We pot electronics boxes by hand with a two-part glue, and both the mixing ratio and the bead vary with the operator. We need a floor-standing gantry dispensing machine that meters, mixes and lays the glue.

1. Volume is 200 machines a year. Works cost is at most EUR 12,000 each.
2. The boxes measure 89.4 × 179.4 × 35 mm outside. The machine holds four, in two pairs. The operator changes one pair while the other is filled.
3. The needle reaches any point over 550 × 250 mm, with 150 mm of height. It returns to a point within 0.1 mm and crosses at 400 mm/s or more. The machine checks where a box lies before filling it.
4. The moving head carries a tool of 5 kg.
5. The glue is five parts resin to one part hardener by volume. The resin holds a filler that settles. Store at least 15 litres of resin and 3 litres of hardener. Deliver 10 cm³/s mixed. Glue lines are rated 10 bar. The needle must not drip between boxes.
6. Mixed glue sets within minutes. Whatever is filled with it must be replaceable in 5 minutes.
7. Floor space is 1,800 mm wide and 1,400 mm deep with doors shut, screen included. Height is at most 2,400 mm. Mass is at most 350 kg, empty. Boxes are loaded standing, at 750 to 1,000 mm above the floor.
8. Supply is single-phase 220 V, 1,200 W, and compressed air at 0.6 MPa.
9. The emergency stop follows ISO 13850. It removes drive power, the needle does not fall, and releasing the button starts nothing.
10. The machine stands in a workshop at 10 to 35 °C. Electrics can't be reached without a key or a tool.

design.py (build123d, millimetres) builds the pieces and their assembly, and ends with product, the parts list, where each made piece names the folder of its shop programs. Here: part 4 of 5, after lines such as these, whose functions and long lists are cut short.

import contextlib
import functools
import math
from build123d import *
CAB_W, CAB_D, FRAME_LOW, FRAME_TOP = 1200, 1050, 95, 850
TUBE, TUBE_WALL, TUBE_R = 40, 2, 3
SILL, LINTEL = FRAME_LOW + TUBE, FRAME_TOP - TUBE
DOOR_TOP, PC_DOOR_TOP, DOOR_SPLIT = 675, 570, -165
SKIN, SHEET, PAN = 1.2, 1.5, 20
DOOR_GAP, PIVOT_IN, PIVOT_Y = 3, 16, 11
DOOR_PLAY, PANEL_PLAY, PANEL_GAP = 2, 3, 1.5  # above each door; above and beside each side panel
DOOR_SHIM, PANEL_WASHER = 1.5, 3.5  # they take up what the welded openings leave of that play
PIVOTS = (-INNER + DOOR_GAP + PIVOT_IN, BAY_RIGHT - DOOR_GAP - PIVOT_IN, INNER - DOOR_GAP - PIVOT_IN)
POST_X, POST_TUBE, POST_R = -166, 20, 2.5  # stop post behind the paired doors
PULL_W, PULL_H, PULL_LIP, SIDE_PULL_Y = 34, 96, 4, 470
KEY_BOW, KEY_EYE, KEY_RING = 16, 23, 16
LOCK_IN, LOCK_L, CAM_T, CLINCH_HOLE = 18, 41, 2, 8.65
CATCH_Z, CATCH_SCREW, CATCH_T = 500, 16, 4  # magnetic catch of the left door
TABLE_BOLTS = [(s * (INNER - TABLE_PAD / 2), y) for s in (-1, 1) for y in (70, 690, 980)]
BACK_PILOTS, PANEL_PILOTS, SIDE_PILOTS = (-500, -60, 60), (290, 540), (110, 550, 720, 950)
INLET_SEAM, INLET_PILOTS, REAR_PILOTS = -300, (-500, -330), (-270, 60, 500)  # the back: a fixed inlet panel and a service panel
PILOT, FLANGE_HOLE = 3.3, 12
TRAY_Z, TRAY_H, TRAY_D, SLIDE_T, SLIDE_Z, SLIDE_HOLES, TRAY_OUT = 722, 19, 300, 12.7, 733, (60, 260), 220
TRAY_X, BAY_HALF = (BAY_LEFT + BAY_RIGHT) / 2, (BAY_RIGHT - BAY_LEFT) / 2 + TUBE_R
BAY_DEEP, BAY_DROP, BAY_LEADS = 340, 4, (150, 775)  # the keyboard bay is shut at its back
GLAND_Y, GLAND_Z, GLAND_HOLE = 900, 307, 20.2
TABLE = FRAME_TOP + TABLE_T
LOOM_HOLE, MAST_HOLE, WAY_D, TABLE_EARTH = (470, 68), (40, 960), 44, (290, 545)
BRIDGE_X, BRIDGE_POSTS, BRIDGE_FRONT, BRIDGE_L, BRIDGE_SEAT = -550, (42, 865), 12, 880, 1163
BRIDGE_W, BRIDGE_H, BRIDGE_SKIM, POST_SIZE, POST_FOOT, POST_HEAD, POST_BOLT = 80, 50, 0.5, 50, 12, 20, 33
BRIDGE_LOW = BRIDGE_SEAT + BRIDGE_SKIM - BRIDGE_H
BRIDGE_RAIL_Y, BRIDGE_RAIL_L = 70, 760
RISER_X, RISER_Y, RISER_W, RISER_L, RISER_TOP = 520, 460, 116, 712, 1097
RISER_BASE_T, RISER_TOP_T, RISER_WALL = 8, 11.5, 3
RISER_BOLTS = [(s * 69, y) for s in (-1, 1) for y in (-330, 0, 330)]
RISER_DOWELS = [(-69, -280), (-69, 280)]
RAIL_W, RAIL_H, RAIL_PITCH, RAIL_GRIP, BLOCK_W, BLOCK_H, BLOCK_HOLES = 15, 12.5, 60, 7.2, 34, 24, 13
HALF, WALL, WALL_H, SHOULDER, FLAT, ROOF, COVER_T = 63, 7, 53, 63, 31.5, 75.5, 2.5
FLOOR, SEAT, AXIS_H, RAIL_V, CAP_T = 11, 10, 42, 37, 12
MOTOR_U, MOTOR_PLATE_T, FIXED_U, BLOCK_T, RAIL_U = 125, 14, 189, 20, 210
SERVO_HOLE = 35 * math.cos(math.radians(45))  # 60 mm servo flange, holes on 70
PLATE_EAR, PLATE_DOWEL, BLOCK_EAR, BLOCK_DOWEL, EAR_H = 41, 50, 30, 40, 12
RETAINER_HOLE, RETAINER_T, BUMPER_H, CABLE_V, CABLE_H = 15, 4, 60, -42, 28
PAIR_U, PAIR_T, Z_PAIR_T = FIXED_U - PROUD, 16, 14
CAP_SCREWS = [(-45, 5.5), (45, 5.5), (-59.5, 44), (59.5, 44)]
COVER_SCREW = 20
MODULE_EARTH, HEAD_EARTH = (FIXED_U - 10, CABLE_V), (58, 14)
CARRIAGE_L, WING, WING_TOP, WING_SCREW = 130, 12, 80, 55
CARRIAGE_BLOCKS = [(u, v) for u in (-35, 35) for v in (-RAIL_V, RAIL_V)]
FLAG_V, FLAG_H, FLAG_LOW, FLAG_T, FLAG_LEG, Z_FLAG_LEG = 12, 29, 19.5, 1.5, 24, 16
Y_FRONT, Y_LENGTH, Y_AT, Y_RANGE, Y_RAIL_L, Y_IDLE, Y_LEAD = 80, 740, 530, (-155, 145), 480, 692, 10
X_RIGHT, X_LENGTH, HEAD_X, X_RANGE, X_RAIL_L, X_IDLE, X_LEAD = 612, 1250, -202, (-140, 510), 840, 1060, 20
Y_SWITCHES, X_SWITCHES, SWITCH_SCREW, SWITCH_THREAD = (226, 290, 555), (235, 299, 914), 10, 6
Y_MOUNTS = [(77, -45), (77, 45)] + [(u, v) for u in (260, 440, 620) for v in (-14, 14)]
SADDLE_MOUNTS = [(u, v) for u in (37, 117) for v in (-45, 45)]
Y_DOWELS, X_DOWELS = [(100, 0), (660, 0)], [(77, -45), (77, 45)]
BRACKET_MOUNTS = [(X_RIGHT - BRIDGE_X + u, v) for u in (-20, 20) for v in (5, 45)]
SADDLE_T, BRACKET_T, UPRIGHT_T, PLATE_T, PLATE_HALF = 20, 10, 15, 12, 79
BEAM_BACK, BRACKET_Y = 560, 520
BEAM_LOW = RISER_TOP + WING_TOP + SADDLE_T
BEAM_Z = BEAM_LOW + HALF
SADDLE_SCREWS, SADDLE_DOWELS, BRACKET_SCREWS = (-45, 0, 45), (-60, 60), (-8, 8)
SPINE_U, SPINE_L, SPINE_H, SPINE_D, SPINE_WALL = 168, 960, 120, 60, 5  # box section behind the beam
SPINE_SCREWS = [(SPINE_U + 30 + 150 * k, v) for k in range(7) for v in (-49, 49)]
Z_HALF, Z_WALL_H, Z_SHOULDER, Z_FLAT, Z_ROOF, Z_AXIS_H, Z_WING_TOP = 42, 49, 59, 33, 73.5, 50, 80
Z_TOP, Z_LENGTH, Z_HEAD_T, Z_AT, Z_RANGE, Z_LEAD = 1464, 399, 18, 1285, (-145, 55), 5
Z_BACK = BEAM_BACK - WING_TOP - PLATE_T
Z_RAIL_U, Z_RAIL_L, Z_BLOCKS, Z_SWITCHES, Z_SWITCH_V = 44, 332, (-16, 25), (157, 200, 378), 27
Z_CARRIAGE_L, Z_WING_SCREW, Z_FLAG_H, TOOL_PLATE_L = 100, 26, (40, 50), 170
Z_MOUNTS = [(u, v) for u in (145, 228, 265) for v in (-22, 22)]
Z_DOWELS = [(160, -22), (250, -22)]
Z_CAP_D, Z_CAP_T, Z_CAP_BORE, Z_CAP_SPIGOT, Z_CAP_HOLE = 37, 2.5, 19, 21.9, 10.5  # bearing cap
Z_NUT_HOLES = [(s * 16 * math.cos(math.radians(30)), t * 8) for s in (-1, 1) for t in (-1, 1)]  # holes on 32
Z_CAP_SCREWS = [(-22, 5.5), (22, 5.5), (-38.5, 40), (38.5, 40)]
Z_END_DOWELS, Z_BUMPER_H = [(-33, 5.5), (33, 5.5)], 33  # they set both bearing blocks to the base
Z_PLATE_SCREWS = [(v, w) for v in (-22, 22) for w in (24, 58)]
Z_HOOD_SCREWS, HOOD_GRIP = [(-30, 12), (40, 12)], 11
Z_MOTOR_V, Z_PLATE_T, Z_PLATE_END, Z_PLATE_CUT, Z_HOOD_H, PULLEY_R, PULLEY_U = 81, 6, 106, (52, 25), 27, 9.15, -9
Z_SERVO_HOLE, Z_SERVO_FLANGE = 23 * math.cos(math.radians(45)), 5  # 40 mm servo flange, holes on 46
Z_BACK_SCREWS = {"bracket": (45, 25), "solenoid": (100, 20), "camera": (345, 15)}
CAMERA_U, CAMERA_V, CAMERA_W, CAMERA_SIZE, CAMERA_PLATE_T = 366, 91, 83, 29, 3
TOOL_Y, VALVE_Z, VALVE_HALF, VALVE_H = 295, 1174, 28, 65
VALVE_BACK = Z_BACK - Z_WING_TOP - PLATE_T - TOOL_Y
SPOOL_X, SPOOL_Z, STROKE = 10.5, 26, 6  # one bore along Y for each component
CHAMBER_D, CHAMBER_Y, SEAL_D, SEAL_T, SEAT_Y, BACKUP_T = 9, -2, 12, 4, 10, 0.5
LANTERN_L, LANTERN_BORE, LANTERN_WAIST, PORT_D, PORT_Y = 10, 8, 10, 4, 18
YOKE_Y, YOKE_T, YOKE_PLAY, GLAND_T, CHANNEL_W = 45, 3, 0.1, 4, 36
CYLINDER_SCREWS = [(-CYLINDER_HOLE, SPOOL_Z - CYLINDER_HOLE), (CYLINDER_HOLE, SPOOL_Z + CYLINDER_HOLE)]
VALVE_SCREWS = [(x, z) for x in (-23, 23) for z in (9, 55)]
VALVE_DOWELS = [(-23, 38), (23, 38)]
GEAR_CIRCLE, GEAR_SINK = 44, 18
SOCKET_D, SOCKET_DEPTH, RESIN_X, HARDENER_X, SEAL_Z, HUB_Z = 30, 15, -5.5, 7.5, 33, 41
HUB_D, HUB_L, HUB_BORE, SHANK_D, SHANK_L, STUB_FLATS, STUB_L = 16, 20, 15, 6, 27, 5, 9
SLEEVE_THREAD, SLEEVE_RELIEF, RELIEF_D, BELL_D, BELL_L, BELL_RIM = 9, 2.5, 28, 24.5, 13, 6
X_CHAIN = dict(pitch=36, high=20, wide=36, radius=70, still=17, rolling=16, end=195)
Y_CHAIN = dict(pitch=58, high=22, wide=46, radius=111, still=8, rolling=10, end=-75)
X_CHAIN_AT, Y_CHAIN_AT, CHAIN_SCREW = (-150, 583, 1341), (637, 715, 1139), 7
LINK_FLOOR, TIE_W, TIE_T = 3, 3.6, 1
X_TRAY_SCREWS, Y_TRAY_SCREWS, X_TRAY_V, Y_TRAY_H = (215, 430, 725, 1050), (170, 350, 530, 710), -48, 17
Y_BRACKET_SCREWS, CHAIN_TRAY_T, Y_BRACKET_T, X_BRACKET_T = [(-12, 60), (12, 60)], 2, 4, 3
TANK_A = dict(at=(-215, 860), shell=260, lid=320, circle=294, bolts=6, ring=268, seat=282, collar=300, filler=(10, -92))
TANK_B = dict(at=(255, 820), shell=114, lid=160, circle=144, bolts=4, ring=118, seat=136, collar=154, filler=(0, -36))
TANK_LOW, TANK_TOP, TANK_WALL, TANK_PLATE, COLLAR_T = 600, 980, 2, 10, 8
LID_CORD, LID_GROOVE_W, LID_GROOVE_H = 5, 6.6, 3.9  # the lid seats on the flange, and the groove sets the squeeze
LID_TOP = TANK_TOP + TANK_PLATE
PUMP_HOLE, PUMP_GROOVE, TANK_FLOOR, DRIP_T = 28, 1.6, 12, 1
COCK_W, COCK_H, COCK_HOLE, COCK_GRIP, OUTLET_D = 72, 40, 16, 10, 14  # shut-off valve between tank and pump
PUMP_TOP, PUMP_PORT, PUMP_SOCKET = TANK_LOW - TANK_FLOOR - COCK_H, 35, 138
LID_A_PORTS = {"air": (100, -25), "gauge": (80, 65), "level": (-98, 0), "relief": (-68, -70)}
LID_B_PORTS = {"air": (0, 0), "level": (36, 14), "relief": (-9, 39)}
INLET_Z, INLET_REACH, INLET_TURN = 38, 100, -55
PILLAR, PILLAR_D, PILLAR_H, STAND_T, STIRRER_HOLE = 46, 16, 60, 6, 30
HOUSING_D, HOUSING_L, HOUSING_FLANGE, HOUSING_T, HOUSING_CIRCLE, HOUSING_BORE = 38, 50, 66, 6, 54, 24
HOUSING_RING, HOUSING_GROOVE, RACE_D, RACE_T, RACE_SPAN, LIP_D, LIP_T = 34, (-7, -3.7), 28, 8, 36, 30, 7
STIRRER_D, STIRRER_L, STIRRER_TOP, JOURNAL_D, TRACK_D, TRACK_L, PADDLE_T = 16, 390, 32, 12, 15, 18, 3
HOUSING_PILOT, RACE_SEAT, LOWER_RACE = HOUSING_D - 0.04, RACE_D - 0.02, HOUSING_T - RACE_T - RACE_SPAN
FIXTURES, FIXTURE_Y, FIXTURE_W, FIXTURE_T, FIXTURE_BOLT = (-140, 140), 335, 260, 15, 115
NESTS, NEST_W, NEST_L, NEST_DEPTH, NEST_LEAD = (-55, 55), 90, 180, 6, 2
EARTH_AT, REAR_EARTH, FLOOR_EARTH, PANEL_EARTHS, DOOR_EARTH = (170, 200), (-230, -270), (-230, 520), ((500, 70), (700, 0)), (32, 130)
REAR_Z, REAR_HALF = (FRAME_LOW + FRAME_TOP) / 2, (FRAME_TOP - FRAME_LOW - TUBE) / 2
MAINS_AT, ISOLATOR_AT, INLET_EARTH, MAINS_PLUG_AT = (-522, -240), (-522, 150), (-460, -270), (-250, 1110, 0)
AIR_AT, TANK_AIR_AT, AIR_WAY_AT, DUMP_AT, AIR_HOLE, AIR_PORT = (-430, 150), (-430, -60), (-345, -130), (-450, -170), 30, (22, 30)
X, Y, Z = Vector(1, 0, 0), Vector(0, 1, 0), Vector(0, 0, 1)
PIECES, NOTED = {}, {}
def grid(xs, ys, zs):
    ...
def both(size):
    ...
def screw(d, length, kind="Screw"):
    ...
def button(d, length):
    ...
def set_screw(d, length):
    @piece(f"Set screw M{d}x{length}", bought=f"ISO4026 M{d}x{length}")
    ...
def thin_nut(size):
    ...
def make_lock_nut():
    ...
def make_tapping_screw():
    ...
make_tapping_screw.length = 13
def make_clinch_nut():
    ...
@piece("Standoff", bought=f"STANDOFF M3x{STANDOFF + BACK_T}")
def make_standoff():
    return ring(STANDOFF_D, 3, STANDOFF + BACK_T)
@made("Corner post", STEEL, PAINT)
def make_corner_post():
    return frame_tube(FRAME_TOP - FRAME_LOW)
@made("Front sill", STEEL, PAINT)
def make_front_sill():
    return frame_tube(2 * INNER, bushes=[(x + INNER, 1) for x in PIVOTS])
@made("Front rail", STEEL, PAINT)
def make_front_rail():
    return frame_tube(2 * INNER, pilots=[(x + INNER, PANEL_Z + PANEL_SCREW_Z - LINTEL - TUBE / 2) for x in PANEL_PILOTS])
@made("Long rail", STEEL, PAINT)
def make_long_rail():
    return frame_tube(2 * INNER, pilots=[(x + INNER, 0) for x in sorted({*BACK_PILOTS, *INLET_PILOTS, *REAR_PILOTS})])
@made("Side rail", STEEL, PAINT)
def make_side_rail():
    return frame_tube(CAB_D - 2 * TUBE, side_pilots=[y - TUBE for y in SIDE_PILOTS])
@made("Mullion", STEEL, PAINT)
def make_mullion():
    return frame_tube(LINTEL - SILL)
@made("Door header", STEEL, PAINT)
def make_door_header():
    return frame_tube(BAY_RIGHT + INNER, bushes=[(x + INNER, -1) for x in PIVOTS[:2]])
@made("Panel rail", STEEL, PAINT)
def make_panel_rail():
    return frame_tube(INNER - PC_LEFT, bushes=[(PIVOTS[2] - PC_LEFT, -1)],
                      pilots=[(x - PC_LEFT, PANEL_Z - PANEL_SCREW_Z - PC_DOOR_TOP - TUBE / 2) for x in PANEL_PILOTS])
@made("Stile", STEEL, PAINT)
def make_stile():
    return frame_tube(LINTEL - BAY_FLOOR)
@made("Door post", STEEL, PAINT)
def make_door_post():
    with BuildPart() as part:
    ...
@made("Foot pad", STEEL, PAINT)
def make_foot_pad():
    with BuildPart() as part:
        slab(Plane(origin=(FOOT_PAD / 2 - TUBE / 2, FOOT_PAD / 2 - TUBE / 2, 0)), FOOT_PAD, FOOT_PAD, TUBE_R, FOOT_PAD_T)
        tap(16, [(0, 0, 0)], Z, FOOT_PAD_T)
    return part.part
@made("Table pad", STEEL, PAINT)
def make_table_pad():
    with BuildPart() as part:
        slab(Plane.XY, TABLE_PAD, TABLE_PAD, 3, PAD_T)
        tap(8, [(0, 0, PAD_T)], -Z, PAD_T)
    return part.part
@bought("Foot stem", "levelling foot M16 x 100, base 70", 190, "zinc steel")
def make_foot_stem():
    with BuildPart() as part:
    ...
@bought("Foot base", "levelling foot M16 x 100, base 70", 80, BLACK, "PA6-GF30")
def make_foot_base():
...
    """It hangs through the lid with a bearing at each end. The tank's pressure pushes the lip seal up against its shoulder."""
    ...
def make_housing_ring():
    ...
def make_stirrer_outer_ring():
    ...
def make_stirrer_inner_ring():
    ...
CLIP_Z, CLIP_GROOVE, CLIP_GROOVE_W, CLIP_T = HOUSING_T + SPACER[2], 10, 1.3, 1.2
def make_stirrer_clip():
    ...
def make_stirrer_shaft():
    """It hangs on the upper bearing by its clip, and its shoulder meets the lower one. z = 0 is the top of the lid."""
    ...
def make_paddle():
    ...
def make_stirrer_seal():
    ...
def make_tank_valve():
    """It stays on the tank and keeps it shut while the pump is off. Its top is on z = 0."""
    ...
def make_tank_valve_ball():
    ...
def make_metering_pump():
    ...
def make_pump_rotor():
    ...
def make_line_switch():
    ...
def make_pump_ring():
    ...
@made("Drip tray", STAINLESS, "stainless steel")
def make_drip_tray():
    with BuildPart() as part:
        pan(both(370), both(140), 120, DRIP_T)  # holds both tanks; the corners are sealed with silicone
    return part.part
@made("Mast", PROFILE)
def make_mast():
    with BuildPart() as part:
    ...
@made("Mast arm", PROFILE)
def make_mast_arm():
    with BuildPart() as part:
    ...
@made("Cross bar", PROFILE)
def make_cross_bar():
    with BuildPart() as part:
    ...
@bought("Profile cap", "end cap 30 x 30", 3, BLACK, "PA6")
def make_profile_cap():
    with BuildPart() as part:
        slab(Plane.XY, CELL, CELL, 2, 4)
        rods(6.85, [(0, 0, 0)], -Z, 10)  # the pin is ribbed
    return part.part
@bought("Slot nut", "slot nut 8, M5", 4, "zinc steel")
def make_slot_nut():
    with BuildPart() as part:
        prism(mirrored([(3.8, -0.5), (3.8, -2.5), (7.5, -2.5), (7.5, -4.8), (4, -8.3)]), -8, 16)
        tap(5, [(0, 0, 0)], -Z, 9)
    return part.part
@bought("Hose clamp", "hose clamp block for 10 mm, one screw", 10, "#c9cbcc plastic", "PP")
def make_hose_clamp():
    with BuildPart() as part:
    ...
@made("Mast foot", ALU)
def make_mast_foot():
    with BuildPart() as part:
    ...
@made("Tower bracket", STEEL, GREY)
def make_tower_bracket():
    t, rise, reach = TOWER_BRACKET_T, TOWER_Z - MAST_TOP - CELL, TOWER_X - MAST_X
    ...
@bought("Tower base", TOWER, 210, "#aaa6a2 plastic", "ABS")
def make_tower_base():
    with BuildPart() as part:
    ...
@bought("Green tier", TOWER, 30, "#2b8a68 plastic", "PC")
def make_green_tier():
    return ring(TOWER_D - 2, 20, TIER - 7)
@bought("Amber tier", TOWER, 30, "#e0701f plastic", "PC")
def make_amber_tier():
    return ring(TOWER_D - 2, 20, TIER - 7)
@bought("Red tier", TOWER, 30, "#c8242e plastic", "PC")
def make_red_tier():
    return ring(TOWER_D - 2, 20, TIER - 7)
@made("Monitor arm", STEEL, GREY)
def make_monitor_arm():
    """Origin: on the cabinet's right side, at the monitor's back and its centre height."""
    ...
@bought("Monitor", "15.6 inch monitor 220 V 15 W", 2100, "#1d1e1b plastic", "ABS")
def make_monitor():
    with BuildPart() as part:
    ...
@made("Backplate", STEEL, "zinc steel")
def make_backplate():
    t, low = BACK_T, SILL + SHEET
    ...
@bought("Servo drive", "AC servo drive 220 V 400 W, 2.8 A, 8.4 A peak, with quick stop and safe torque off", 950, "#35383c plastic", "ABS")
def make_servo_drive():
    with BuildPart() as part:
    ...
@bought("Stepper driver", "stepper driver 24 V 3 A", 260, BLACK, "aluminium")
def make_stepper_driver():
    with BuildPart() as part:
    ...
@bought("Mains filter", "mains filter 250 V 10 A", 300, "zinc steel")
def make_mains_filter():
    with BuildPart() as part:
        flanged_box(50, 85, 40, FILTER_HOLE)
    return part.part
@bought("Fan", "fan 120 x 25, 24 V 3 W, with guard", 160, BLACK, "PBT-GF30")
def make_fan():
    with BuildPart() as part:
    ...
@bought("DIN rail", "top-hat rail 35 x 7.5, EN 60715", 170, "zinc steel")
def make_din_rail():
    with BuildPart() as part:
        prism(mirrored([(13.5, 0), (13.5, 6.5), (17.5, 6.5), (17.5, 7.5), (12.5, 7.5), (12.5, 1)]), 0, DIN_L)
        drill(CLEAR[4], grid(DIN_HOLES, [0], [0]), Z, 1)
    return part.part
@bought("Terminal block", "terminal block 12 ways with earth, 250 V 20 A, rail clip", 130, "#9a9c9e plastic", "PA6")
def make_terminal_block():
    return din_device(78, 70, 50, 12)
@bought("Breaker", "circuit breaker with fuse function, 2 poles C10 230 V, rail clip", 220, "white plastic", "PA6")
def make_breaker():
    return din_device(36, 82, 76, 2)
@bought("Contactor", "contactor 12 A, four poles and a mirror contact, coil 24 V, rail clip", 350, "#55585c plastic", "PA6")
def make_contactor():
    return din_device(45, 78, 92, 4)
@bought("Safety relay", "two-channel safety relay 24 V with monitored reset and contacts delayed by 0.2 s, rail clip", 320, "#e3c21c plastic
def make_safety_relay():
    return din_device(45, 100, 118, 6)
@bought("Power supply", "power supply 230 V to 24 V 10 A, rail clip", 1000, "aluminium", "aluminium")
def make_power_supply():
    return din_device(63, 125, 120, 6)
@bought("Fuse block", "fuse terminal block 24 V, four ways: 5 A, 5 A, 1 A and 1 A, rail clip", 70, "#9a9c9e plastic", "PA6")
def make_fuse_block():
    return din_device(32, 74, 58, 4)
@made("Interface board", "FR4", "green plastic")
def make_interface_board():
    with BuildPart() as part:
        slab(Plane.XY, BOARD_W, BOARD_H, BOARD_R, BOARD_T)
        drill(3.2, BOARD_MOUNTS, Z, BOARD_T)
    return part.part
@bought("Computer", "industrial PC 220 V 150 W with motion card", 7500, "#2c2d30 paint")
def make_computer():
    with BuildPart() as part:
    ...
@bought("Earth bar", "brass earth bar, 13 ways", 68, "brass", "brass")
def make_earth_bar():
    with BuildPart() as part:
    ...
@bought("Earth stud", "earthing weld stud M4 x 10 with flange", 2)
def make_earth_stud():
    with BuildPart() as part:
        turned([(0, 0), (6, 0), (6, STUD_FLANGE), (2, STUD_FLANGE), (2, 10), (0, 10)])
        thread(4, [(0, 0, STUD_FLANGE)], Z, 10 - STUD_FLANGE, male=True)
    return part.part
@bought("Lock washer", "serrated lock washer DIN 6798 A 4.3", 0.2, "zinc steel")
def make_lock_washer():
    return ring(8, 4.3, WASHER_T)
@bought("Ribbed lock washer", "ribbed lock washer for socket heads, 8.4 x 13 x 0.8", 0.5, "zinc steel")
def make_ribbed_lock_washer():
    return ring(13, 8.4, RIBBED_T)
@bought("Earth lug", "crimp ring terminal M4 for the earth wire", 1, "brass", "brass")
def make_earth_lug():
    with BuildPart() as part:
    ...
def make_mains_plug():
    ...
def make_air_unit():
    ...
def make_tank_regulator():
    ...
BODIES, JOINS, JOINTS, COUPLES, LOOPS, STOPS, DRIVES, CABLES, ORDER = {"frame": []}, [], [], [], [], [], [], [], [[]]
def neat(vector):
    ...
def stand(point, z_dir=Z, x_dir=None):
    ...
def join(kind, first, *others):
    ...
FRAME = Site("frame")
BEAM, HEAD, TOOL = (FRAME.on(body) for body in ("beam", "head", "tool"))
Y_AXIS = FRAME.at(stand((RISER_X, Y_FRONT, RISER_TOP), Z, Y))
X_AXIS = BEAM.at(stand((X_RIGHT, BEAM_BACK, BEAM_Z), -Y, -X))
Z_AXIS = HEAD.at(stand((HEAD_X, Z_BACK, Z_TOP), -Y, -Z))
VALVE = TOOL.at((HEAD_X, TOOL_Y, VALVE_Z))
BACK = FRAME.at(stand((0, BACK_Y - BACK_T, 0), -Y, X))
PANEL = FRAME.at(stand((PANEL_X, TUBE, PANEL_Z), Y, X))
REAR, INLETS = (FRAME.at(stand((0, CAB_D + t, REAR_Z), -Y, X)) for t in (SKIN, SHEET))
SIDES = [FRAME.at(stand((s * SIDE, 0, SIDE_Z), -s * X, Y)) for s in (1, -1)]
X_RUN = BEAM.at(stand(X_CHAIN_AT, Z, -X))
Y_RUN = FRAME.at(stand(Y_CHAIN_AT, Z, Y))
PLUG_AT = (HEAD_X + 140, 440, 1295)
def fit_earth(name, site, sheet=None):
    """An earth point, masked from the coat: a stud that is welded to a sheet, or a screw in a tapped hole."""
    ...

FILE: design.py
def fit_tray():
    tray = FRAME.joint("keyboard tray", "slide", "tray", (TRAY_X, 150, SLIDE_Z), -Y, range=[0, TRAY_OUT], holds_by="hand")  # the slides' detents keep it shut
    slides = [stand((TRAY_X - s * BAY_HALF, 0, SLIDE_Z), s * Z, s * X) for s in (1, -1)]
    join("snap", FRAME.put(make_grommet, stand((BAY_LEADS[0], TUBE + BAY_DEEP, BAY_LEADS[1]), -Y), come=Y, travel=20), "Keyboard bay-1")
    for place in slides:
        FRAME.put(make_slide_channel, place, path=[FRAME.at(place).way(10 * X), neat(-400 * Y)])
        tray.put(make_slide_runner, place, along=True)
        FRAME.at(place).locked_screws(button(4, 6), grid([-SHEET], SLIDE_HOLES, [0]), X)
    with tray.aside("keyboard tray", -Y, 320):
        pan_name = tray.put(make_keyboard_tray, (TRAY_X, 0, TRAY_Z))
        join("weld", tray.put(make_tray_pull, (TRAY_X, 0, TRAY_Z - SHEET), come=-Z), pan_name)  # spot welds
    for place in slides:
        tray.at(place).locked_screws(button(4, 6), grid([SLIDE_T + SHEET], SLIDE_HOLES, [0]), -X)
    join("rests", pan_name, tray.put(make_keyboard, (-90, 130, TRAY_Z + SHEET), travel=200), tray.put(make_mouse, (130, 110, TRAY_Z + SHEET), travel=200))


def fit_skins():
    """Each panel stands on the lower rail, and rubber washers fill the gap above it."""
    washer_seat = SIDE_HALF + (PANEL_PLAY - PANEL_WASHER) / 2
    for hand, side, up in zip(("right", "left"), SIDES, (-1, 1)):
        for make, stud, span in zip((make_side_panel, make_vent_panel), PANEL_EARTHS, (SIDE_PILOTS[:2], SIDE_PILOTS[2:])):
            name, way = f"{hand} {make.title.lower()}", (GLAND_Y, SIDE_Z - GLAND_Z, 0)
            with side.aside(name, -Z, 100):
                panel = side.put(make)
                fit_earth(name, side.at((*stud, SKIN)), panel)
                for y in span:
                    join("glue", side.put(make_panel_washer, stand((y, up * washer_seat, FLANGE_HOLE), up * Y), come=up * Y, travel=10), panel)
                if make is make_side_panel:
                    join("snap", panel, side.put(make_flush_pull, (SIDE_PULL_Y, 0, 0), come=-Z))
                elif hand == "left":
                    join("snap", panel, side.put(make_blind_grommet, way, come=-Z))
                else:
                    side.put(make_monitor_gland, way, come=-Z, travel=20)
                    side.at(way).put(make_gland_nut, (0, 0, SKIN), travel=20)
        for s in (-1, 1):
            side.screws(make_tapping_screw, grid(SIDE_PILOTS, [s * (SIDE_HALF - SKIN)], [FLANGE_HOLE]), s * Y, 110 * Z)


def fit_rear():
    site = INLETS
    with site.aside("inlet panel", -Z, 100):
        panel = site.put(make_inlet_panel)
        fit_earth("inlet panel", site.at((*INLET_EARTH, SHEET)), panel)
        site.put(make_mains_gland, (*MAINS_AT, 0), come=-Z)
        site.put(thin_nut("M16x1.5"), (*MAINS_AT, SHEET))
        site.put(make_isolator, (*ISOLATOR_AT, 0), come=-Z)
        site.put(make_ring_nut, (*ISOLATOR_AT, SHEET))
        join("snap", panel, site.put(make_grommet, (*AIR_WAY_AT, 0), come=-Z, travel=20))
        for make, place in ((make_air_unit, AIR_AT), (make_tank_regulator, TANK_AIR_AT)):
            site.put(make, stand((*place, 0), -Z, -X), come=-Z)
        site.screws(button(4, 10), air_holes(-2), Z)
        site.put(make_lock_nut, *air_holes(SHEET), travel=15)
        site.put(make_tank_air_valve, stand((*DUMP_AT, SHEET), Z, -Y))
        site.screws(screw(4, 25), dump_holes(SHEET + 18), -Z)
        site.put(make_lock_nut, *[stand(p, -Z) for p in dump_holes(0)], come=-Z, travel=15)
    site.screws(make_tapping_screw, grid(INLET_PILOTS, both(REAR_HALF), [0]), Z)
    with REAR.aside("rear panel", -Z, 100):
        fit_earth("rear panel", REAR.at((*REAR_EARTH, SKIN)), REAR.put(make_rear_panel))
    REAR.screws(make_tapping_screw, grid(REAR_PILOTS, both(REAR_HALF), [0]), Z)
    FRAME.put(make_mains_plug, MAINS_PLUG_AT)


def fit_keys(plug):
    """One key stands in the lock; the spare hangs on its ring."""
    eye, r, hang = -4 - KEY_EYE, KEY_RING / 2, 1.6
    keys = plug.joint("key", "slide", "keys", (0, 0, 0), -Z, range=[0, 20], loose=True)
    with keys.aside("keys", -Z, 30):
        pair = keys.put(make_key, (0, 0, -5), stand((0, 2 * (r + hang) + KEY_EYE - 1, eye), Y, X), come=-Z)
        join("linked", keys.put(make_key_ring, (0, r + hang, eye), in_place="opened"), *pair)


def fit_doors():
    reach = (PIVOT_IN + DOOR_GAP + TUBE_R, PIVOT_Y - TUBE_R)
    wide_open = round(math.degrees(math.atan2(*reach) + math.acos((PIVOT_Y + TUBE_R) / math.hypot(*reach))), 1)
    doors = [(make_left_door, PAIR_W, DOOR_TOP, 1, PAIR_PULL_Z, "Door header-1", "Door post-1", "Corner post-1"),
             (make_middle_door, PAIR_W, DOOR_TOP, -1, PAIR_PULL_Z, "Door header-1", "Door post-1", "Mullion-3"),
             (make_right_door, PC_DOOR_W, PC_DOOR_TOP, -1, PC_PULL_Z, "Panel rail-1", "Floor-1", "Corner post-3")]
    catch = FRAME.at(stand((POST_X - POST_TUBE / 2, PAN + POST_TUBE / 2, CATCH_Z), -X, Z))
    catch.put(make_door_catch)
    catch.screws(make_tapping_screw, grid(both(CATCH_SCREW), [0], [CATCH_T]), -Z)
    for x, (make, width, top, hand, pull_z, header, shut_on, open_on) in zip(PIVOTS, doors):
        name, locked, high = make.title.lower(), hand < 0, door_height(top)
        join("press", FRAME.put(make_hinge_bush, stand((x, PIVOT_Y, SILL), -Z), travel=20), "Front sill-1")
        join("press", FRAME.put(make_hinge_bush, (x, PIVOT_Y, top), come=-Z, travel=20), header)
        after = {name + " lock": 90} if locked else {"middle door lock": 90, "middle door": 90}
        # A door is swung by hand; its cam lock keeps it shut, and the left one is caught behind the middle one
        leaf = FRAME.joint(name, "hinge", name, (x, PIVOT_Y, pull_z), -hand * Z, range=[0, wide_open], holds_by="hand", after=after)
        leaf = leaf.at(stand((x, 0, SILL + DOOR_GAP), Y, X))
        edge, level = hand * (width - PIVOT_IN), SILL + DOOR_GAP - pull_z
        barrel = leaf.at((edge - hand * LOCK_IN, level, 0))
        with leaf.aside(name, -Z, 80):
            panel = leaf.put(make)
            for y, inward in ((-SKIN, -Y), (SKIN - high, Y)):
                join("press", leaf.put(make_clinch_nut, stand((0, y, PIVOT_Y), inward), come=inward, travel=15), panel)  # the sheet is clinched into its groove
            fit_earth(name, leaf.at(Location((hand * DOOR_EARTH[0], -DOOR_EARTH[1], SKIN), (0, 0, -90))), panel)
            join("snap", leaf.put(make_flush_pull, (edge - hand * (PULL_IN + 8 * locked), level, 0), come=-Z), panel)
            if locked:
                plug = barrel.joint(name + " lock", "hinge", name + " lock", (0, 0, 20), -Z, range=[0, 90], holds_by="hand")
                barrel.put(make_lock_barrel, come=-Z)
                plug.put(make_lock_plug, along=True)
                barrel.put(thin_nut("M16x1.5"), Location((0, 0, SKIN), (0, 0, 30)), travel=60)
        leaf.put(make_door_shim, stand((0, -high, PIVOT_Y), -Y), come=-Z, travel=30)
        for y, inward in ((-SKIN - 4, -Y), (SKIN + 4 - high, Y)):
            leaf.put(make_hinge_pin, stand((0, y, PIVOT_Y), -inward), path=[leaf.way(25 * inward), leaf.way(70 * Z)])
        STOPS.extend([{"joint": name, "at": 0, "between": [panel, shut_on]}, {"joint": name, "at": wide_open, "between": [panel, open_on]}])
        if locked:
            plug.put(make_lock_cam, (0, 0, LOCK_L), travel=20)
            plug.put(make_cam_washer, (0, 0, LOCK_L + CAM_T), travel=20)
            plug.screws(screw(4, 8), [(0, 0, LOCK_L + CAM_T + 0.8)], -Z)
            if make is make_middle_door:
                fit_keys(plug)


def fit_table():
    with FRAME.aside("table", Z, 100):
        table = FRAME.put(make_table, (0, 0, FRAME_TOP))
        fit_earth("table", FRAME.at(stand((*TABLE_EARTH, FRAME_TOP), -Z, X)))
        join("press", table, *FRAME.put(make_table_grommet, (*LOOM_HOLE, TABLE), (*MAST_HOLE, TABLE), travel=25))
    FRAME.screws(screw(8, 16), [(x, y, TABLE - 8.5) for x, y in TABLE_BOLTS], -Z)
    with FRAME.aside("bridge", Z, 100):
        beam = FRAME.put(make_bridge_beam, stand((BRIDGE_X, BRIDGE_FRONT, BRIDGE_LOW + BRIDGE_H / 2), Z, Y))
        for y in BRIDGE_POSTS:
            head = FRAME.put(make_post_head, (BRIDGE_X, y, BRIDGE_LOW - POST_HEAD), come=-Z)
            post = FRAME.put(make_bridge_post, stand((BRIDGE_X, y, TABLE + POST_FOOT), X, Z), come=-Z)
            join("weld", head, beam, post)
            join("weld", FRAME.put(make_post_foot, (BRIDGE_X, y, TABLE), come=-Z), post)
        for y, out in ((BRIDGE_FRONT, -Y), (BRIDGE_FRONT + BRIDGE_L, Y)):
            join("weld", FRAME.put(make_bridge_cap, stand((BRIDGE_X, y, BRIDGE_LOW), out, Z.cross(out)), come=out), beam)
    FRAME.screws(screw(8, 25), bridge_bolts(TABLE + POST_FOOT), -Z)
    riser = FRAME.at((RISER_X, RISER_Y, TABLE))
    riser.locators(8, [(x, y, 0) for x, y in RISER_DOWELS], table)
    with riser.aside("riser", Z, 100):
        base = riser.put(make_riser_base)
        walls = [riser.put(make_riser_wall, Location((0, 0, RISER_BASE_T), (0, 0, turn)), travel=250) for turn in (0, 180)]
        join("weld", base, *walls)
        join("weld", *walls)
        join("weld", riser.put(make_riser_top, stand((0, 0, RISER_TOP - RISER_TOP_T - TABLE), Z, Y)), *walls)
    riser.screws(screw(8, 20), [(x, y, RISER_BASE_T) for x, y in RISER_BOLTS], -Z)
    for x in FIXTURES:
        station = FRAME.at((x, FIXTURE_Y, TABLE))
        station.locators(5, grid([0], both(FIXTURE_BOLT), [0]), "Table-1")
        station.put(make_fixture)
        station.screws(screw(6, 22), grid(both(FIXTURE_BOLT), both(FIXTURE_BOLT), [FIXTURE_T - 6.5]), -Z)
    join("rests", "Fixture-1", *FRAME.put(make_workpiece, *grid([FIXTURES[0] + x for x in NESTS], [FIXTURE_Y], [TABLE + FIXTURE_T - NEST_DEPTH])))


def pump_outlet(tank):
    """The place of the elbow on a pump's outlet; its hose end points toward the mast."""
    x, y = tank["at"]
    return stand((x, y + COCK_W / 2, PUMP_TOP - PUMP_PORT), Y, math.copysign(1, MAST_HOLE[0] - x) * X)


def fit_tank(tank, fluid, shell, bottom, collar, flange, seal):
    """The tank is TIG welded, and hangs through the table with its shut-off valve and its pump under it."""
    site, floor = FRAME.at((*tank["at"], 0)), TANK_LOW - TANK_FLOOR
    ball = site.joint(fluid + " shut-off", "hinge", fluid + " shut-off", (0, 0, floor - COCK_H / 2), -Y, range=[0, 90], holds_by="hand")  # its seats hold it
    gears = site.joint(fluid + " pump", "hinge", fluid + " pump", (0, 0, PUMP_TOP - 100), Z)
    with site.aside(fluid + " tank", Z, 540):
        wall = site.put(shell, (0, 0, TANK_LOW))
        join("weld", wall, site.put(bottom, (0, 0, floor), come=-Z), site.put(collar, (0, 0, TABLE), travel=120), site.put(flange, (0, 0, TANK_TOP - TANK_PLATE)))
        site.put(make_pump_ring, (0, 0, floor - PUMP_GROOVE / 2), come=-Z, travel=20)
        site.put(make_tank_valve, (0, 0, floor), come=-Z)
        ball.put(make_tank_valve_ball, (0, 0, floor - COCK_H / 2), along=True)
        site.screws(screw(5, 16), cock_holes(floor - COCK_GRIP), Z, -30 * Z)
        site.put(make_pump_ring, (0, 0, PUMP_TOP - PUMP_GROOVE / 2), come=-Z, travel=20)
        pump = site.put(make_metering_pump, (0, 0, PUMP_TOP), come=-Z)
        rotor = gears.put(make_pump_rotor, (0, 0, PUMP_TOP), along=True)
        site.screws(screw(5, 20), pump_holes(PUMP_TOP - 10), Z)
    site.screws(screw(6, 22), collar_bolts(tank, FRAME_TOP), Z, -290 * Z)
    site.put(make_line_switch, stand((-22, 24, PUMP_TOP - PUMP_PORT), -X), come=-X, travel=20)
    FRAME.put(make_hose_fitting, pump_outlet(tank), come=Y, travel=20)
    site.put(seal, (0, 0, TANK_TOP - LID_GROOVE_H / 2), travel=20)
    DRIVES.append({"joint": fluid + " pump", "by": [pump, rotor], "rated": 0.9, "peak": 1.2, "speed": 1200})
    return site.at((0, 0, LID_TOP))


def close_tank(tank, lid, ports, turn):
    inlet = lid.at(Location((*ports["air"], 0), (0, 0, turn)))
    lid.screws(screw(8, 20), lid_bolts(tank, 0), -Z)
    lid.put(make_filler_plug, (*tank["filler"], 0), travel=30)
    lid.put(make_relief_valve, (*ports["relief"], 0), travel=20)
    inlet.put(make_inlet_nipple, travel=20)
    inlet.put(make_inlet_stem)
    inlet.put(make_inlet_nut, along=True)
    inlet.put(make_dryer_cartridge, along=True)


def fit_stirrer(lid):
    rotor, face = lid.joint("stirrer", "hinge", "stirrer", (0, 0, PILLAR_H), Z), PILLAR_H + STAND_T
    plate = lid.put(make_resin_lid, (0, 0, -TANK_PLATE))
    join("weld", plate, *lid.put(make_stand_pillar, *pillars(0), travel=20))

    def fit_bearing(z, come):
        join("press", lid.put(make_stirrer_outer_ring, (0, 0, z), come=come, travel=40), housing)
        return rotor.put(make_stirrer_inner_ring, (0, 0, z), along=True)

    with lid.aside("stirrer housing", Z, 130):
        housing = lid.put(make_stirrer_housing)
        lid.put(make_housing_ring, (0, 0, sum(HOUSING_GROOVE) / 2), come=-Z, travel=60)
        lower = fit_bearing(LOWER_RACE, -Z)
        join("press", lid.put(make_stirrer_seal, (0, 0, -HOUSING_L), come=-Z, travel=20), housing)
    lid.screws(screw(4, 10), housing_holes(HOUSING_T), -Z)
    with lid.aside("paddle", -Z, 100):
        shaft = rotor.put(make_stirrer_shaft)
        join("weld", rotor.put(make_paddle, stand((0, STIRRER_D / 2, STIRRER_TOP - STIRRER_L + 20), Y, X), come=Y), shaft)
    join("press", shaft, lower)  # a sleeve backs the inner ring through the empty upper seat
    join("press", fit_bearing(LOWER_RACE + RACE_SPAN, Z), shaft)  # one ram bears on both rings, and the shaft stands on the anvil
    rotor.put(make_bearing_spacer, (0, 0, HOUSING_T), travel=40)
    join("snap", rotor.put(make_stirrer_clip, Location((0, 0, CLIP_Z), (0, 0, 45)), come=(-X - Y).normalized(), travel=70), shaft)
    with lid.aside("stirrer drive", Z, 80):
        motor = lid.put(make_stirrer_motor, (0, 0, face))
        output = rotor.put(make_stirrer_output, (0, 0, face), along=True)
        lid.put(make_stand_plate, (0, 0, PILLAR_H), come=-Z)
        lid.screws(screw(6, 16), stirrer_holes(PILLAR_H), Z)
        link = rotor.put(make_stirrer_coupling, stand((0, 0, face - 15), -Z), come=-Z)
    lid.screws(screw(6, 16), pillars(face), -Z)
    join("clamp", link, output, shaft)
    DRIVES.append({"joint": "stirrer", "by": [motor, output], "rated": 3, "peak": 4.5, "speed": 360})


def fit_tanks():
    lid = fit_tank(TANK_B, "hardener", make_hardener_shell, make_hardener_bottom, make_hardener_collar, make_hardener_flange, make_hardener_lid_ring)
    lid.put(make_hardener_lid, (0, 0, -TANK_PLATE))
    lid.put(make_level_switch, (*LID_B_PORTS["level"], 0), travel=360)
    close_tank(TANK_B, lid, LID_B_PORTS, 180)
    lid = fit_tank(TANK_A, "resin", make_resin_shell, make_resin_bottom, make_resin_collar, make_resin_flange, make_resin_lid_ring)
    with lid.aside("resin lid", Z, 400):
        fit_stirrer(lid)
    lid.put(make_pressure_sensor, Location((*LID_A_PORTS["gauge"], 0), (0, 0, 20)), travel=20)
    lid.put(make_level_sensor, (*LID_A_PORTS["level"], 0), travel=320)
    close_tank(TANK_A, lid, LID_A_PORTS, INLET_TURN)


def along_u(u, v=0, w=AXIS_H, way=X):
    """Places a round piece along a module."""
    return stand((u, v, w), way, Y)


def fit_switches(site, places, v):
    screws = switch_screws(places)
    site.put(make_limit_switch, *[Location((u, v, FLOOR), (0, 0, 180 * (u < head))) for u, head in zip(screws, places)])
    site.screws(button(3, 10), grid(screws, [v], [FLOOR + 4]), -Z)


def fit_cap(cap, make):
    name = cap.put(make, come=-X, travel=40)
    cap.screws(screw(4, 20), [(0, v, w) for v, w in CAP_SCREWS], X)
    return name


def fit_z_block(end, make, thick):
    """A bearing block of the Z module. It takes its dowels and its bumper on the bench."""
    with end.aside(make.title, -X, 40):
        end.locators(4, [(thick, v, w) for v, w in Z_END_DOWELS], end.put(make), X)
        end.put(make_bumper, along_u(thick, 0, Z_BUMPER_H), come=X, travel=10)
    end.screws(screw(4, 20), [(thick - CAP_T, v, w) for v, w in Z_CAP_SCREWS], X)


def fit_cover(site, make, length, sizes, first=CAP_T / 2):
    site.put(make)
    site.locked_screws(button(4, 10), grid((first, length - CAP_T / 2), both(COVER_SCREW), [sizes[3] + COVER_T]), -Z)

def fit_module(site, axis, moves, at, way, length, rail_length, idle, switches, mounts, dowels, seat, lead, torque, travel):
    """Builds the X or the Y module on its base. at: where the carriage stands; way: the joint's direction along the module; seat: what it is pinned to."""
    part_of = lambda what: PIECES[f"{axis} {what}"]
    slide = site.joint(axis, "slide", moves, (at, 0, AXIS_H), way * X, range=list(travel)).at((at, 0, 0))
    spindle = site.joint(axis + " screw", "hinge", axis + " screw", (FIXED_U + 8, 0, AXIS_H), X)
    site.locators(5, [(u, v, 0) for u, v in dowels], seat)
    site.put(part_of("base"))
    site.screws(screw(6, 22), [(u, v, FLOOR) for u, v in mounts], -Z)
    site.put(part_of("rail"), *grid([RAIL_U], both(RAIL_V), [SEAT]))
    site.screws(screw(4, 16), grid(rail_holes(rail_length, RAIL_U), both(RAIL_V), [SEAT + RAIL_GRIP]), -Z)
    fit_switches(site, switches, 0)
    for u, v in CARRIAGE_BLOCKS:
        slide.put(make_guide_block, (u, v, SEAT), path=[site.way((RAIL_U + rail_length + 31 - at - u) * X), site.way(80 * Z)])
    end = CARRIAGE_L / 2
    with slide.aside(axis + " carriage", Z, 100):
        carriage = slide.put(make_carriage)
        slide.put(make_flag, (-end, 0, 0), come=-X, travel=30)
        slide.screws(button(3, 8), grid([-end - FLAG_T], both(FLAG_V), [FLAG_H]), X)
        slide.locators(5, grid([0], both(HALF + WING / 2), [WING_TOP]), carriage)
    slide.screws(screw(4, 25), block_screws(BLOCK_TOP + BLOCK_GRIP), -Z)
    shaft = spindle.put(part_of("screw"), along_u(0), come=X, travel=length)
    nut = slide.put(part_of("nut"), along_u(end), along=True)
    slide.screws(screw(5, 20), [(end + 10, v, AXIS_H + w) for v, w in NUT_HOLES], -X)

    def fit_standing(make, u, thick, ear, pin, *moves):
        name = site.put(make, (u - thick / 2, 0, 0), path=[site.way(move) for move in moves])
        site.screws(screw(5, 22), grid([u], both(ear), [FLOOR + EAR_H]), -Z)  # snug; tightened once the pins are in
        site.locators(4, grid([u], both(pin), [FLOOR]), name, -Z, come=Z)  # driven head first through the ears into the base
        return name

    plate_at, fixed_at, idle_at = standing_places(idle)
    fit_standing(make_idle_block, idle_at[0], BLOCK_T, *idle_at[1:], 30 * X, 80 * Z)
    site.put(make_long_bumper, along_u(idle, 0, BUMPER_H, -X), come=-X, travel=10)
    site.put(make_idle_outer_ring, along_u(idle + BLOCK_T - 8), come=X, travel=30)
    join("press", spindle.put(make_idle_inner_ring, along_u(idle + BLOCK_T - 8), along=True), shaft)
    join("snap", spindle.put(make_clip, stand((idle + BLOCK_T, 0, AXIS_H), X, -Z), travel=40), shaft)
    fit_standing(make_fixed_block, fixed_at[0], BLOCK_T, *fixed_at[1:], -60 * X, 80 * Z)
    site.put(make_long_bumper, along_u(FIXED_U + BLOCK_T, 0, BUMPER_H), come=X, travel=10)
    site.put(make_fixed_outer_ring, along_u(PAIR_U), come=-X, travel=60)
    spindle.put(make_fixed_inner_ring, along_u(PAIR_U), along=True)
    site.put(make_bearing_retainer, along_u(PAIR_U - RETAINER_T), come=-X, travel=50)
    site.screws(screw(4, 12), retainer_holes(PAIR_U - RETAINER_T), X)
    spindle.put(make_bearing_spacer, along_u(PAIR_U - SPACER[2]), come=-X, travel=50)
    spindle.put(make_shaft_nut, along_u(PAIR_U - SPACER[2] - SHAFT_NUT_T), come=-X, travel=50)
    coupling = spindle.put(make_coupling, along_u(MOTOR_U + 15), come=-X, travel=40)
    fit_standing(make_motor_plate, plate_at[0], MOTOR_PLATE_T, *plate_at[1:], 80 * Z)
    motor = site.put(part_of("motor"), along_u(MOTOR_U), come=-X, travel=140)
    rotor = spindle.put(part_of("rotor"), along_u(MOTOR_U), along=True)
    site.screws(screw(5, 16), [(MOTOR_U - 7, v, AXIS_H + w) for _, v, w in grid([0], both(SERVO_HOLE), both(SERVO_HOLE))], X)
    join("clamp", coupling, shaft, rotor)
    fit_earth(axis, site.at((*MODULE_EARTH, FLOOR)))
    cap = fit_cap(site, make_motor_cap)
    join("press", site.put(make_cable_bush, along_u(0, CABLE_V, CABLE_H), come=-X, travel=20), cap)
    fit_cap(site.at(stand((length, 0, 0), Z, -X)), make_end_cap)
    fit_cover(site, part_of("cover"), length, BIG)
    COUPLES.append({"follows": axis + " screw", "drive": axis, "ratio": -way * 360 / lead, "between": [shaft, nut], "unit": True})
    DRIVES.append(screw_drive(axis, [motor, rotor], torque, lead, 500))
    return slide.at((0, 0, WING_TOP))


def screw_drive(axis, motor, torque, lead, speed):
    thrust = round(2000 * math.pi * torque / lead * 0.88, -1)
    return {"joint": axis, "by": motor, "rated": thrust, "peak": 3 * thrust, "speed": speed}


def fit_gantry():
    """Every screw of the gantry and the head is set with medium thread-locker."""
    wings = grid(both(WING_SCREW), both(HALF + WING / 2), [0])
    saddle = fit_module(Y_AXIS, "Y", "beam", Y_AT - Y_FRONT, 1, Y_LENGTH, Y_RAIL_L, Y_IDLE, Y_SWITCHES, Y_MOUNTS, Y_DOWELS, "Riser top-1", Y_LEAD, 1.27, Y_RANGE)
    with saddle.aside("saddle", Z, 60):
        saddle.locators(5, grid([SADDLE_ROW], SADDLE_DOWELS, [SADDLE_T]), saddle.put(make_saddle))
        BEAM.put(make_saddle_upright, (RISER_X, BEAM_BACK, BEAM_LOW))
        saddle.screws(screw(6, 25), grid([SADDLE_ROW], SADDLE_SCREWS, [7]), Z)
    saddle.screws(screw(6, 25), [(u, v, SADDLE_T - 7) for u, v, _ in wings], -Z)
    guide = FRAME.at(stand((BRIDGE_X, 0, BRIDGE_SEAT), Z, Y))
    guide.put(make_bridge_rail, (BRIDGE_RAIL_Y, 0, 0))
    guide.screws(screw(4, 12), grid(rail_holes(BRIDGE_RAIL_L, BRIDGE_RAIL_Y), [0], [RAIL_GRIP]), -Z)
    guide.on("beam").put(make_guide_block, (BRACKET_Y, 0, 0), path=[[0, BRIDGE_RAIL_Y + BRIDGE_RAIL_L + 30 - BRACKET_Y, 0], [0, 0, 60]])
    bracket = BEAM.at((BRIDGE_X, BRACKET_Y, BEAM_LOW - BRACKET_T))
    with bracket.aside("bracket", Z, 60):
        bracket.put(make_bracket_foot)
        BEAM.put(make_bracket_upright, (BRIDGE_X, BEAM_BACK, BEAM_LOW))
        bracket.screws(screw(6, 22), grid(BRACKET_SCREWS, [BRACKET_ROW], [0]), Z)
    bracket.screws(screw(4, 10), grid(both(BLOCK_HOLES), both(BLOCK_HOLES), [BRACKET_T - 4.2]), -Z)
    plate = fit_module(X_AXIS, "X", "head", X_RIGHT - HEAD_X, -1, X_LENGTH, X_RAIL_L, X_IDLE, X_SWITCHES, SADDLE_MOUNTS + BRACKET_MOUNTS,
                       X_DOWELS, "Saddle upright-1", X_LEAD, 0.64, X_RANGE)
    X_AXIS.put(make_spine, come=-Z, travel=40)
    X_AXIS.screws(screw(6, 16), [(u, v, -SPINE_WALL) for u, v in SPINE_SCREWS], Z, -SPINE_D * Z)
    with plate.aside("head plate", Z, 60):
        Z_AXIS.locators(5, [(u, v, 0) for u, v in Z_DOWELS], plate.put(make_head_plate))
    plate.screws(screw(6, 25), [(u, v, PLATE_T) for u, v, _ in wings], -Z)


def fit_head():
    site, at, end, far = Z_AXIS, Z_TOP - Z_AT, Z_CARRIAGE_L / 2, Z_LENGTH - CAP_T
    on_axis = lambda u, v=0, way=X: along_u(u, v, Z_AXIS_H, way)
    slide = site.joint("Z", "slide", "tool", (at, 0, Z_AXIS_H), -X, range=list(Z_RANGE)).at((at, 0, 0))
    spindle = site.joint("Z screw", "hinge", "Z screw", (7, 0, Z_AXIS_H), X)
    rotor = site.joint("Z rotor", "hinge", "Z rotor", (20, Z_MOTOR_V, Z_AXIS_H), X)
    site.put(make_z_base)
    site.screws(screw(5, 20), [(u, v, FLOOR) for u, v in Z_MOUNTS], -Z)
    site.put(make_z_rail, (Z_RAIL_U, 0, SEAT))
    site.screws(screw(4, 16), grid(rail_holes(Z_RAIL_L, Z_RAIL_U), [0], [SEAT + RAIL_GRIP]), -Z)
    fit_switches(site, Z_SWITCHES, Z_SWITCH_V)
    for u in reversed(Z_BLOCKS):
        slide.put(make_short_guide_block, (u, 0, SEAT), come=-X, travel=at + 60)
    with slide.aside("Z carriage", Z, 100):
        carriage = slide.put(make_z_carriage)
        slide.put(make_z_flag, stand((end, Z_SWITCH_V, 0), Z, -X), come=X, travel=30)
        slide.screws(button(3, 8), grid([end + FLAG_T], [Z_SWITCH_V], Z_FLAG_H), -X)
        slide.locators(5, grid([0], both(Z_HALF + WING / 2), [Z_WING_TOP]), carriage)
    slide.screws(screw(4, 25), grid(Z_BLOCKS, both(BLOCK_HOLES), [BLOCK_TOP + BLOCK_GRIP]), -Z)
    shaft = spindle.put(make_z_screw, on_axis(0), come=-X, travel=Z_LENGTH)
    nut = slide.put(make_z_nut, on_axis(-end, 0, -X), along=True)
    slide.screws(screw(4, 20), [(-end - 10, v, Z_AXIS_H + w) for v, w in Z_NUT_HOLES], X)
    site.put(make_z_idle_outer_ring, on_axis(far), come=X, travel=30)
    join("press", spindle.put(make_z_idle_inner_ring, on_axis(far), along=True), shaft)
    fit_z_block(site.at(stand((Z_LENGTH, 0, 0), Z, -X)), make_z_foot_block, CAP_T)
    fit_z_block(site, make_z_head_block, Z_HEAD_T)
    site.put(make_z_outer_ring, on_axis(0), come=-X, travel=50)
    spindle.put(make_z_inner_ring, on_axis(0), along=True)
    spindle.put(make_z_spacer, on_axis(-Z_SPACER[2]), come=-X, travel=40)
    spindle.put(make_z_shaft_nut, on_axis(-Z_SPACER[2] - Z_SHAFT_NUT_T), come=-X, travel=40)
    fit_cover(site, make_z_cover, Z_LENGTH, SMALL, Z_HEAD_T / 2)
    site.put(make_z_motor_plate, come=-X, travel=40)
    site.screws(screw(4, 16), [(-Z_PLATE_T, v, w) for v, w in Z_PLATE_SCREWS], X)
    site.put(make_z_bearing_cap, on_axis(0, 0, -X), come=-X, travel=40)
    site.screws(button(3, 8), z_cap_holes(-Z_CAP_REACH - Z_CAP_T), X)
    fit_earth("Z", site.at(stand((0, *HEAD_EARTH), X, -Y)))
    flange = on_axis(0, Z_MOTOR_V, -X)
    motor = site.put(make_z_motor, flange, come=X, travel=30)
    site.put(make_z_brake_and_encoder, flange, along=True)
    core = rotor.put(make_z_rotor, flange * Rotation(0, 0, 180), along=True)
    site.screws(screw(4, 16), z_servo_holes(Z_SERVO_FLANGE), -X, Z_MOTOR_L * X)
    site.put(make_lock_nut, *[stand(p, -X) for p in z_servo_holes(-Z_PLATE_T)], come=-X, travel=20)
    wheels = []
    for body, make, v, flat in ((spindle, make_screw_pulley, 0, 2.5), (rotor, make_motor_pulley, Z_MOTOR_V, 3.5)):
        hub = body.at(on_axis(PULLEY_U, v, -X) * Rotation(0, 0, 180))
        wheels.append(hub.put(make, travel=30))
        hub.screws(set_screw(3, 5), [(0, -flat - 5, 3)], Y)
    belt = site.put(make_belt, on_axis(PULLEY_U, 0, -X), in_place="wound")
    site.put(make_belt_hood, (-Z_PLATE_T, 0, 0), come=-X, travel=40)
    site.screws(screw(4, 16), [(-Z_PLATE_T - HOOD_GRIP, v, w) for v, w in Z_HOOD_SCREWS], X)
    COUPLES.append({"follows": "Z screw", "drive": "Z", "ratio": 360 / Z_LEAD, "between": [shaft, nut], "unit": True})
    COUPLES.append({"follows": "Z rotor", "drive": "Z screw", "between": wheels[::-1], "belt": belt})
    DRIVES.append({**screw_drive("Z", [motor, core], 0.32, Z_LEAD, 250), "brake": True})
    u, v = Z_BACK_SCREWS["solenoid"]
    site.put(make_solenoid_valve, stand((u, 0, 0), -Z, -X), come=-Z)
    site.screws(screw(4, 25), grid([u], both(v), [-18]), Z)
    u, v = Z_BACK_SCREWS["camera"]
    with site.aside("camera", Y, 120):
        site.put(make_camera_plate)
        seat = site.at(stand((CAMERA_U, CAMERA_V - CAMERA_SIZE / 2, CAMERA_W), Y, X))
        seat.put(make_camera)
        seat.screws(button(3, 8), grid(both(10), [0], [-CAMERA_PLATE_T]), Z)
    site.locked_screws(screw(4, 12), grid([u], both(v), [-CAMERA_PLATE_T]), Z, 140 * Y)
    HEAD.put(make_motor_plug, PLUG_AT, come=-Y)
    return slide.at((0, 0, Z_WING_TOP))


def fit_valve(plate):
    spools = VALVE.joint("valve", "slide", "spools", (0, YOKE_Y, SPOOL_Z), -Y, range=[0, STROKE])
    mixer = VALVE.joint("mixer", "hinge", "mixer", (0, 0, VALVE_H), Z)
    in_bores = lambda y: [stand(p, Y, X) for p in spool_axes(y)]
    pins = lambda y: [(x, y, z) for x, z in VALVE_DOWELS]
    back, seat = stand((0, VALVE_BACK, SPOOL_Z), -Y, X), VALVE_BACK + PLATE_T - 6
    with plate.aside("mixing valve", Z, 60):
        body = VALVE.put(make_valve_body)
        join("press", VALVE.put(make_mixer_seal, (0, 0, SEAL_Z), travel=50), body)
        VALVE.put(make_seal_retainer, (0, 0, SEAL_Z + SEAL_T), travel=40)
        VALVE.put(make_check_valve, Location((HARDENER_X, 0, SOCKET_DEPTH), (0, 0, 30)), come=-Z, travel=30)
        for s in (-1, 1):
            VALVE.put(make_hose_fitting, stand((s * VALVE_HALF, PORT_Y, SPOOL_Z), s * X, Z), come=s * X, travel=20)
        for make, y in ((make_backup_ring, SEAT_Y - BACKUP_T), (make_spool_seal, SEAT_Y), (make_lantern, SEAT_Y + SEAL_T), (make_spool_seal, VALVE_HALF - SEAL_T)):
            VALVE.put(make, *in_bores(y), come=Y, travel=30)
        spools.put(make_spool, *in_bores(0), come=Y, travel=30)
        VALVE.locators(4, pins(VALVE_HALF), body, Y)
        VALVE.put(make_valve_frame, come=Y, travel=40)
        with VALVE.aside("valve drive", Z, 80):
            tool_plate = plate.put(make_tool_plate)
            cylinder = VALVE.put(make_valve_cylinder, back, come=-Y, travel=20)
            piston = spools.put(make_valve_piston, back, along=True)
            VALVE.screws(screw(4, 12), [(x, seat, z) for x, z in CYLINDER_SCREWS], -Y)
            spools.put(make_yoke, stand((0, YOKE_Y + YOKE_T, SPOOL_Z), -Y, X), come=-Y, travel=20)
            spools.screws(button(4, 8), [(0, YOKE_Y, SPOOL_Z)], Y)
        VALVE.screws(screw(5, 70), [(x, seat, z) for x, z in VALVE_SCREWS], -Y)  # snug, so that the body backs frame and plate; tightened once the pins are in
        VALVE.locators(4, pins(VALVE_BACK), tool_plate, -Y, come=Y)
        with VALVE.aside("mixer drive", Z, 80):
            gearhead = VALVE.put(make_mixer_gearhead, (0, 0, VALVE_H))
            VALVE.put(make_mixer_motor, (0, 0, VALVE_H), along=True)
            output = mixer.put(make_mixer_output, (0, 0, VALVE_H), along=True)
            mixer.put(make_mixer_shaft, (0, 0, HUB_Z), come=-Z, travel=30)
            mixer.screws(set_screw(4, 4), [(7.5, 0, HUB_Z + HUB_L - 7)], -X)
        VALVE.screws(screw(4, 55), gear_screws(GEAR_SINK), Z)
        VALVE.put(make_mixing_tube, come=-Z, travel=30)
        mixer.put(make_mixing_element, along=True)
        VALVE.put(make_mixer_sleeve, (0, 0, SOCKET_DEPTH - BELL_RIM), come=-Z, travel=180)
    plate.screws(screw(5, 25), grid(both(Z_WING_SCREW), both(Z_HALF + WING / 2), [PLATE_T]), -Z)
    DRIVES.append({"joint": "valve", "by": [cylinder, piston], "rated": 120, "peak": 150, "speed": 100})
    DRIVES.append({"joint": "mixer", "by": [gearhead, output], "rated": 0.3, "peak": 0.6, "speed": 6000})


def chain_pins(chain, end):
    """The pins of the rolling links when the moving end stands at end: a straight, a half circle and a straight."""
    pitch, radius = chain["pitch"], chain["radius"]

    def on_path(s, centre):
        turn = min(max((s - centre) / radius, 0), math.pi)
        return min(s, centre) + radius * math.sin(turn) - max(s - centre - math.pi * radius, 0), radius * (1 - math.cos(turn))

    def pins(centre):
        s, out = 0, [on_path(0, centre)]
        for _ in range(chain["rolling"]):
            s += pitch
            for _ in range(4):
                s += pitch - math.dist(on_path(s, centre), out[-1])
            out.append(on_path(s, centre))
        return out

    centre = (chain["rolling"] * pitch - math.pi * radius + end) / 2
    for _ in range(8):
        centre += (end - pins(centre)[-1][0]) / 2
    return pins(centre)


def chain_angles(chain, end):
    """The heading of each rolling link, and the bend at the pin that it hangs on."""
    pins = chain_pins(chain, end)
    headings = [math.degrees(math.atan2(abs(b[1] - a[1]), b[0] - a[0])) for a, b in zip(pins, pins[1:])]
    return headings, [b - a for a, b in zip([0, *headings], headings)]


def fit_end_link(site, chain, make, tie, tie_at, sheet, **way_in):
    """An end link, bolted through the tray or bracket under it."""
    floor = grid([chain["pitch"] / 2], both(CHAIN_SCREW), [-chain["high"] / 2])
    name = site.put(make, **way_in)
    site.screws(button(4, 10 if sheet == CHAIN_TRAY_T else 12), [(x, y, z + LINK_FLOOR) for x, y, z in floor], -Z, 25 * Z)
    site.put(make_lock_nut, *[stand((x, y, z - sheet), -Z) for x, y, z in floor], path=[site.way(-6.5 * Z), site.way(-60 * Y)])
    join("tie", site.put(tie, (tie_at, 0, 0), in_place="tied"), name)
    return name


def fit_chain(site, axis, chain, link, end_link, tie, carrier, bracket):
    """Returns the sites of the links that guide the cables, from the fixed end to the moving one."""
    pitch, high, pins = chain["pitch"], chain["high"], chain_pins(chain, chain["end"])
    headings, bends = chain_angles(chain, chain["end"])
    guides = [site.at((-(chain["still"] + 1) * pitch, 0, 0))]
    last = fit_end_link(guides[0], chain, end_link, tie, high / 2 - 3, CHAIN_TRAY_T)
    for k in range(chain["still"], 0, -1):
        name = site.put(link, (-k * pitch, 0, 0), in_place="opened")
        join("linked", name, last)  # links that never leave the tray snap on each other's pins like the rest
        last = name
    guides.append(site.at((-pitch, 0, 0)))
    holder = site
    for k, ((x, z), heading, bend) in enumerate(zip(pins, headings, bends), 1):
        # The links' own stops, at straight and at the chain's radius, aren't drawn
        back = -1 if k > 1 else 0  # the play of the stop at straight; the first link lies on the tray
        holder = holder.joint(f"{axis} link {k}", "hinge", f"{axis} link {k}", (x, 0, z), -Y, range=[round(back - bend, 2), round(34 - bend, 2)], limp=True)
        guides.append(holder.at(Location((x, 0, z), (0, -heading, 0))))
        guides[-1].put(link, in_place="opened")
    guides.append(site.on(carrier).at(Location((pins[-1][0], 0, pins[-1][1]), (0, -180, 0))))
    fit_end_link(guides[-1], chain, end_link, tie, pitch - high / 2 + 3, bracket, in_place="opened")
    LOOPS.append({"between": [holder.body, carrier], "at": guides[-1].point(), "axis": site.way(Y)})
    return guides


def fit_chains():
    Y_AXIS.put(make_y_chain_tray, stand((Y_CHAIN_AT[1] - Y_FRONT, -HALF, Y_CHAIN_AT[2] - Y_CHAIN["high"] / 2 - RISER_TOP), Z, -Y), come=-Y)
    Y_AXIS.locked_screws(button(4, 8), grid(Y_TRAY_SCREWS, [-HALF - CHAIN_TRAY_T], [Y_TRAY_H]), Y)
    BEAM.put(make_y_chain_bracket, (X_RIGHT, BEAM_BACK, BEAM_Z), come=X)
    X_AXIS.screws(screw(5, 16), [(-Y_BRACKET_T, v, w) for v, w in Y_BRACKET_SCREWS], X)
    BEAM.put(make_x_chain_tray, (X_CHAIN_AT[0], BEAM_BACK, X_CHAIN_AT[2] - X_CHAIN["high"] / 2), come=Y)
    X_AXIS.locked_screws(button(4, 8), grid(X_TRAY_SCREWS, [X_TRAY_V], [-SPINE_D - CHAIN_TRAY_T]), Z)
    u, v = Z_BACK_SCREWS["bracket"]
    HEAD.put(make_x_chain_bracket, (HEAD_X, Z_BACK, Z_TOP), come=Y)
    Z_AXIS.locked_screws(screw(4, 12), grid([u], both(v), [-X_BRACKET_T]), Z)
    return (fit_chain(Y_RUN, "Y", Y_CHAIN, make_y_link, make_y_end_link, make_y_cable_tie, "beam", Y_BRACKET_T),
            fit_chain(X_RUN, "X", X_CHAIN, make_x_link, make_x_end_link, make_x_cable_tie, "head", X_BRACKET_T))
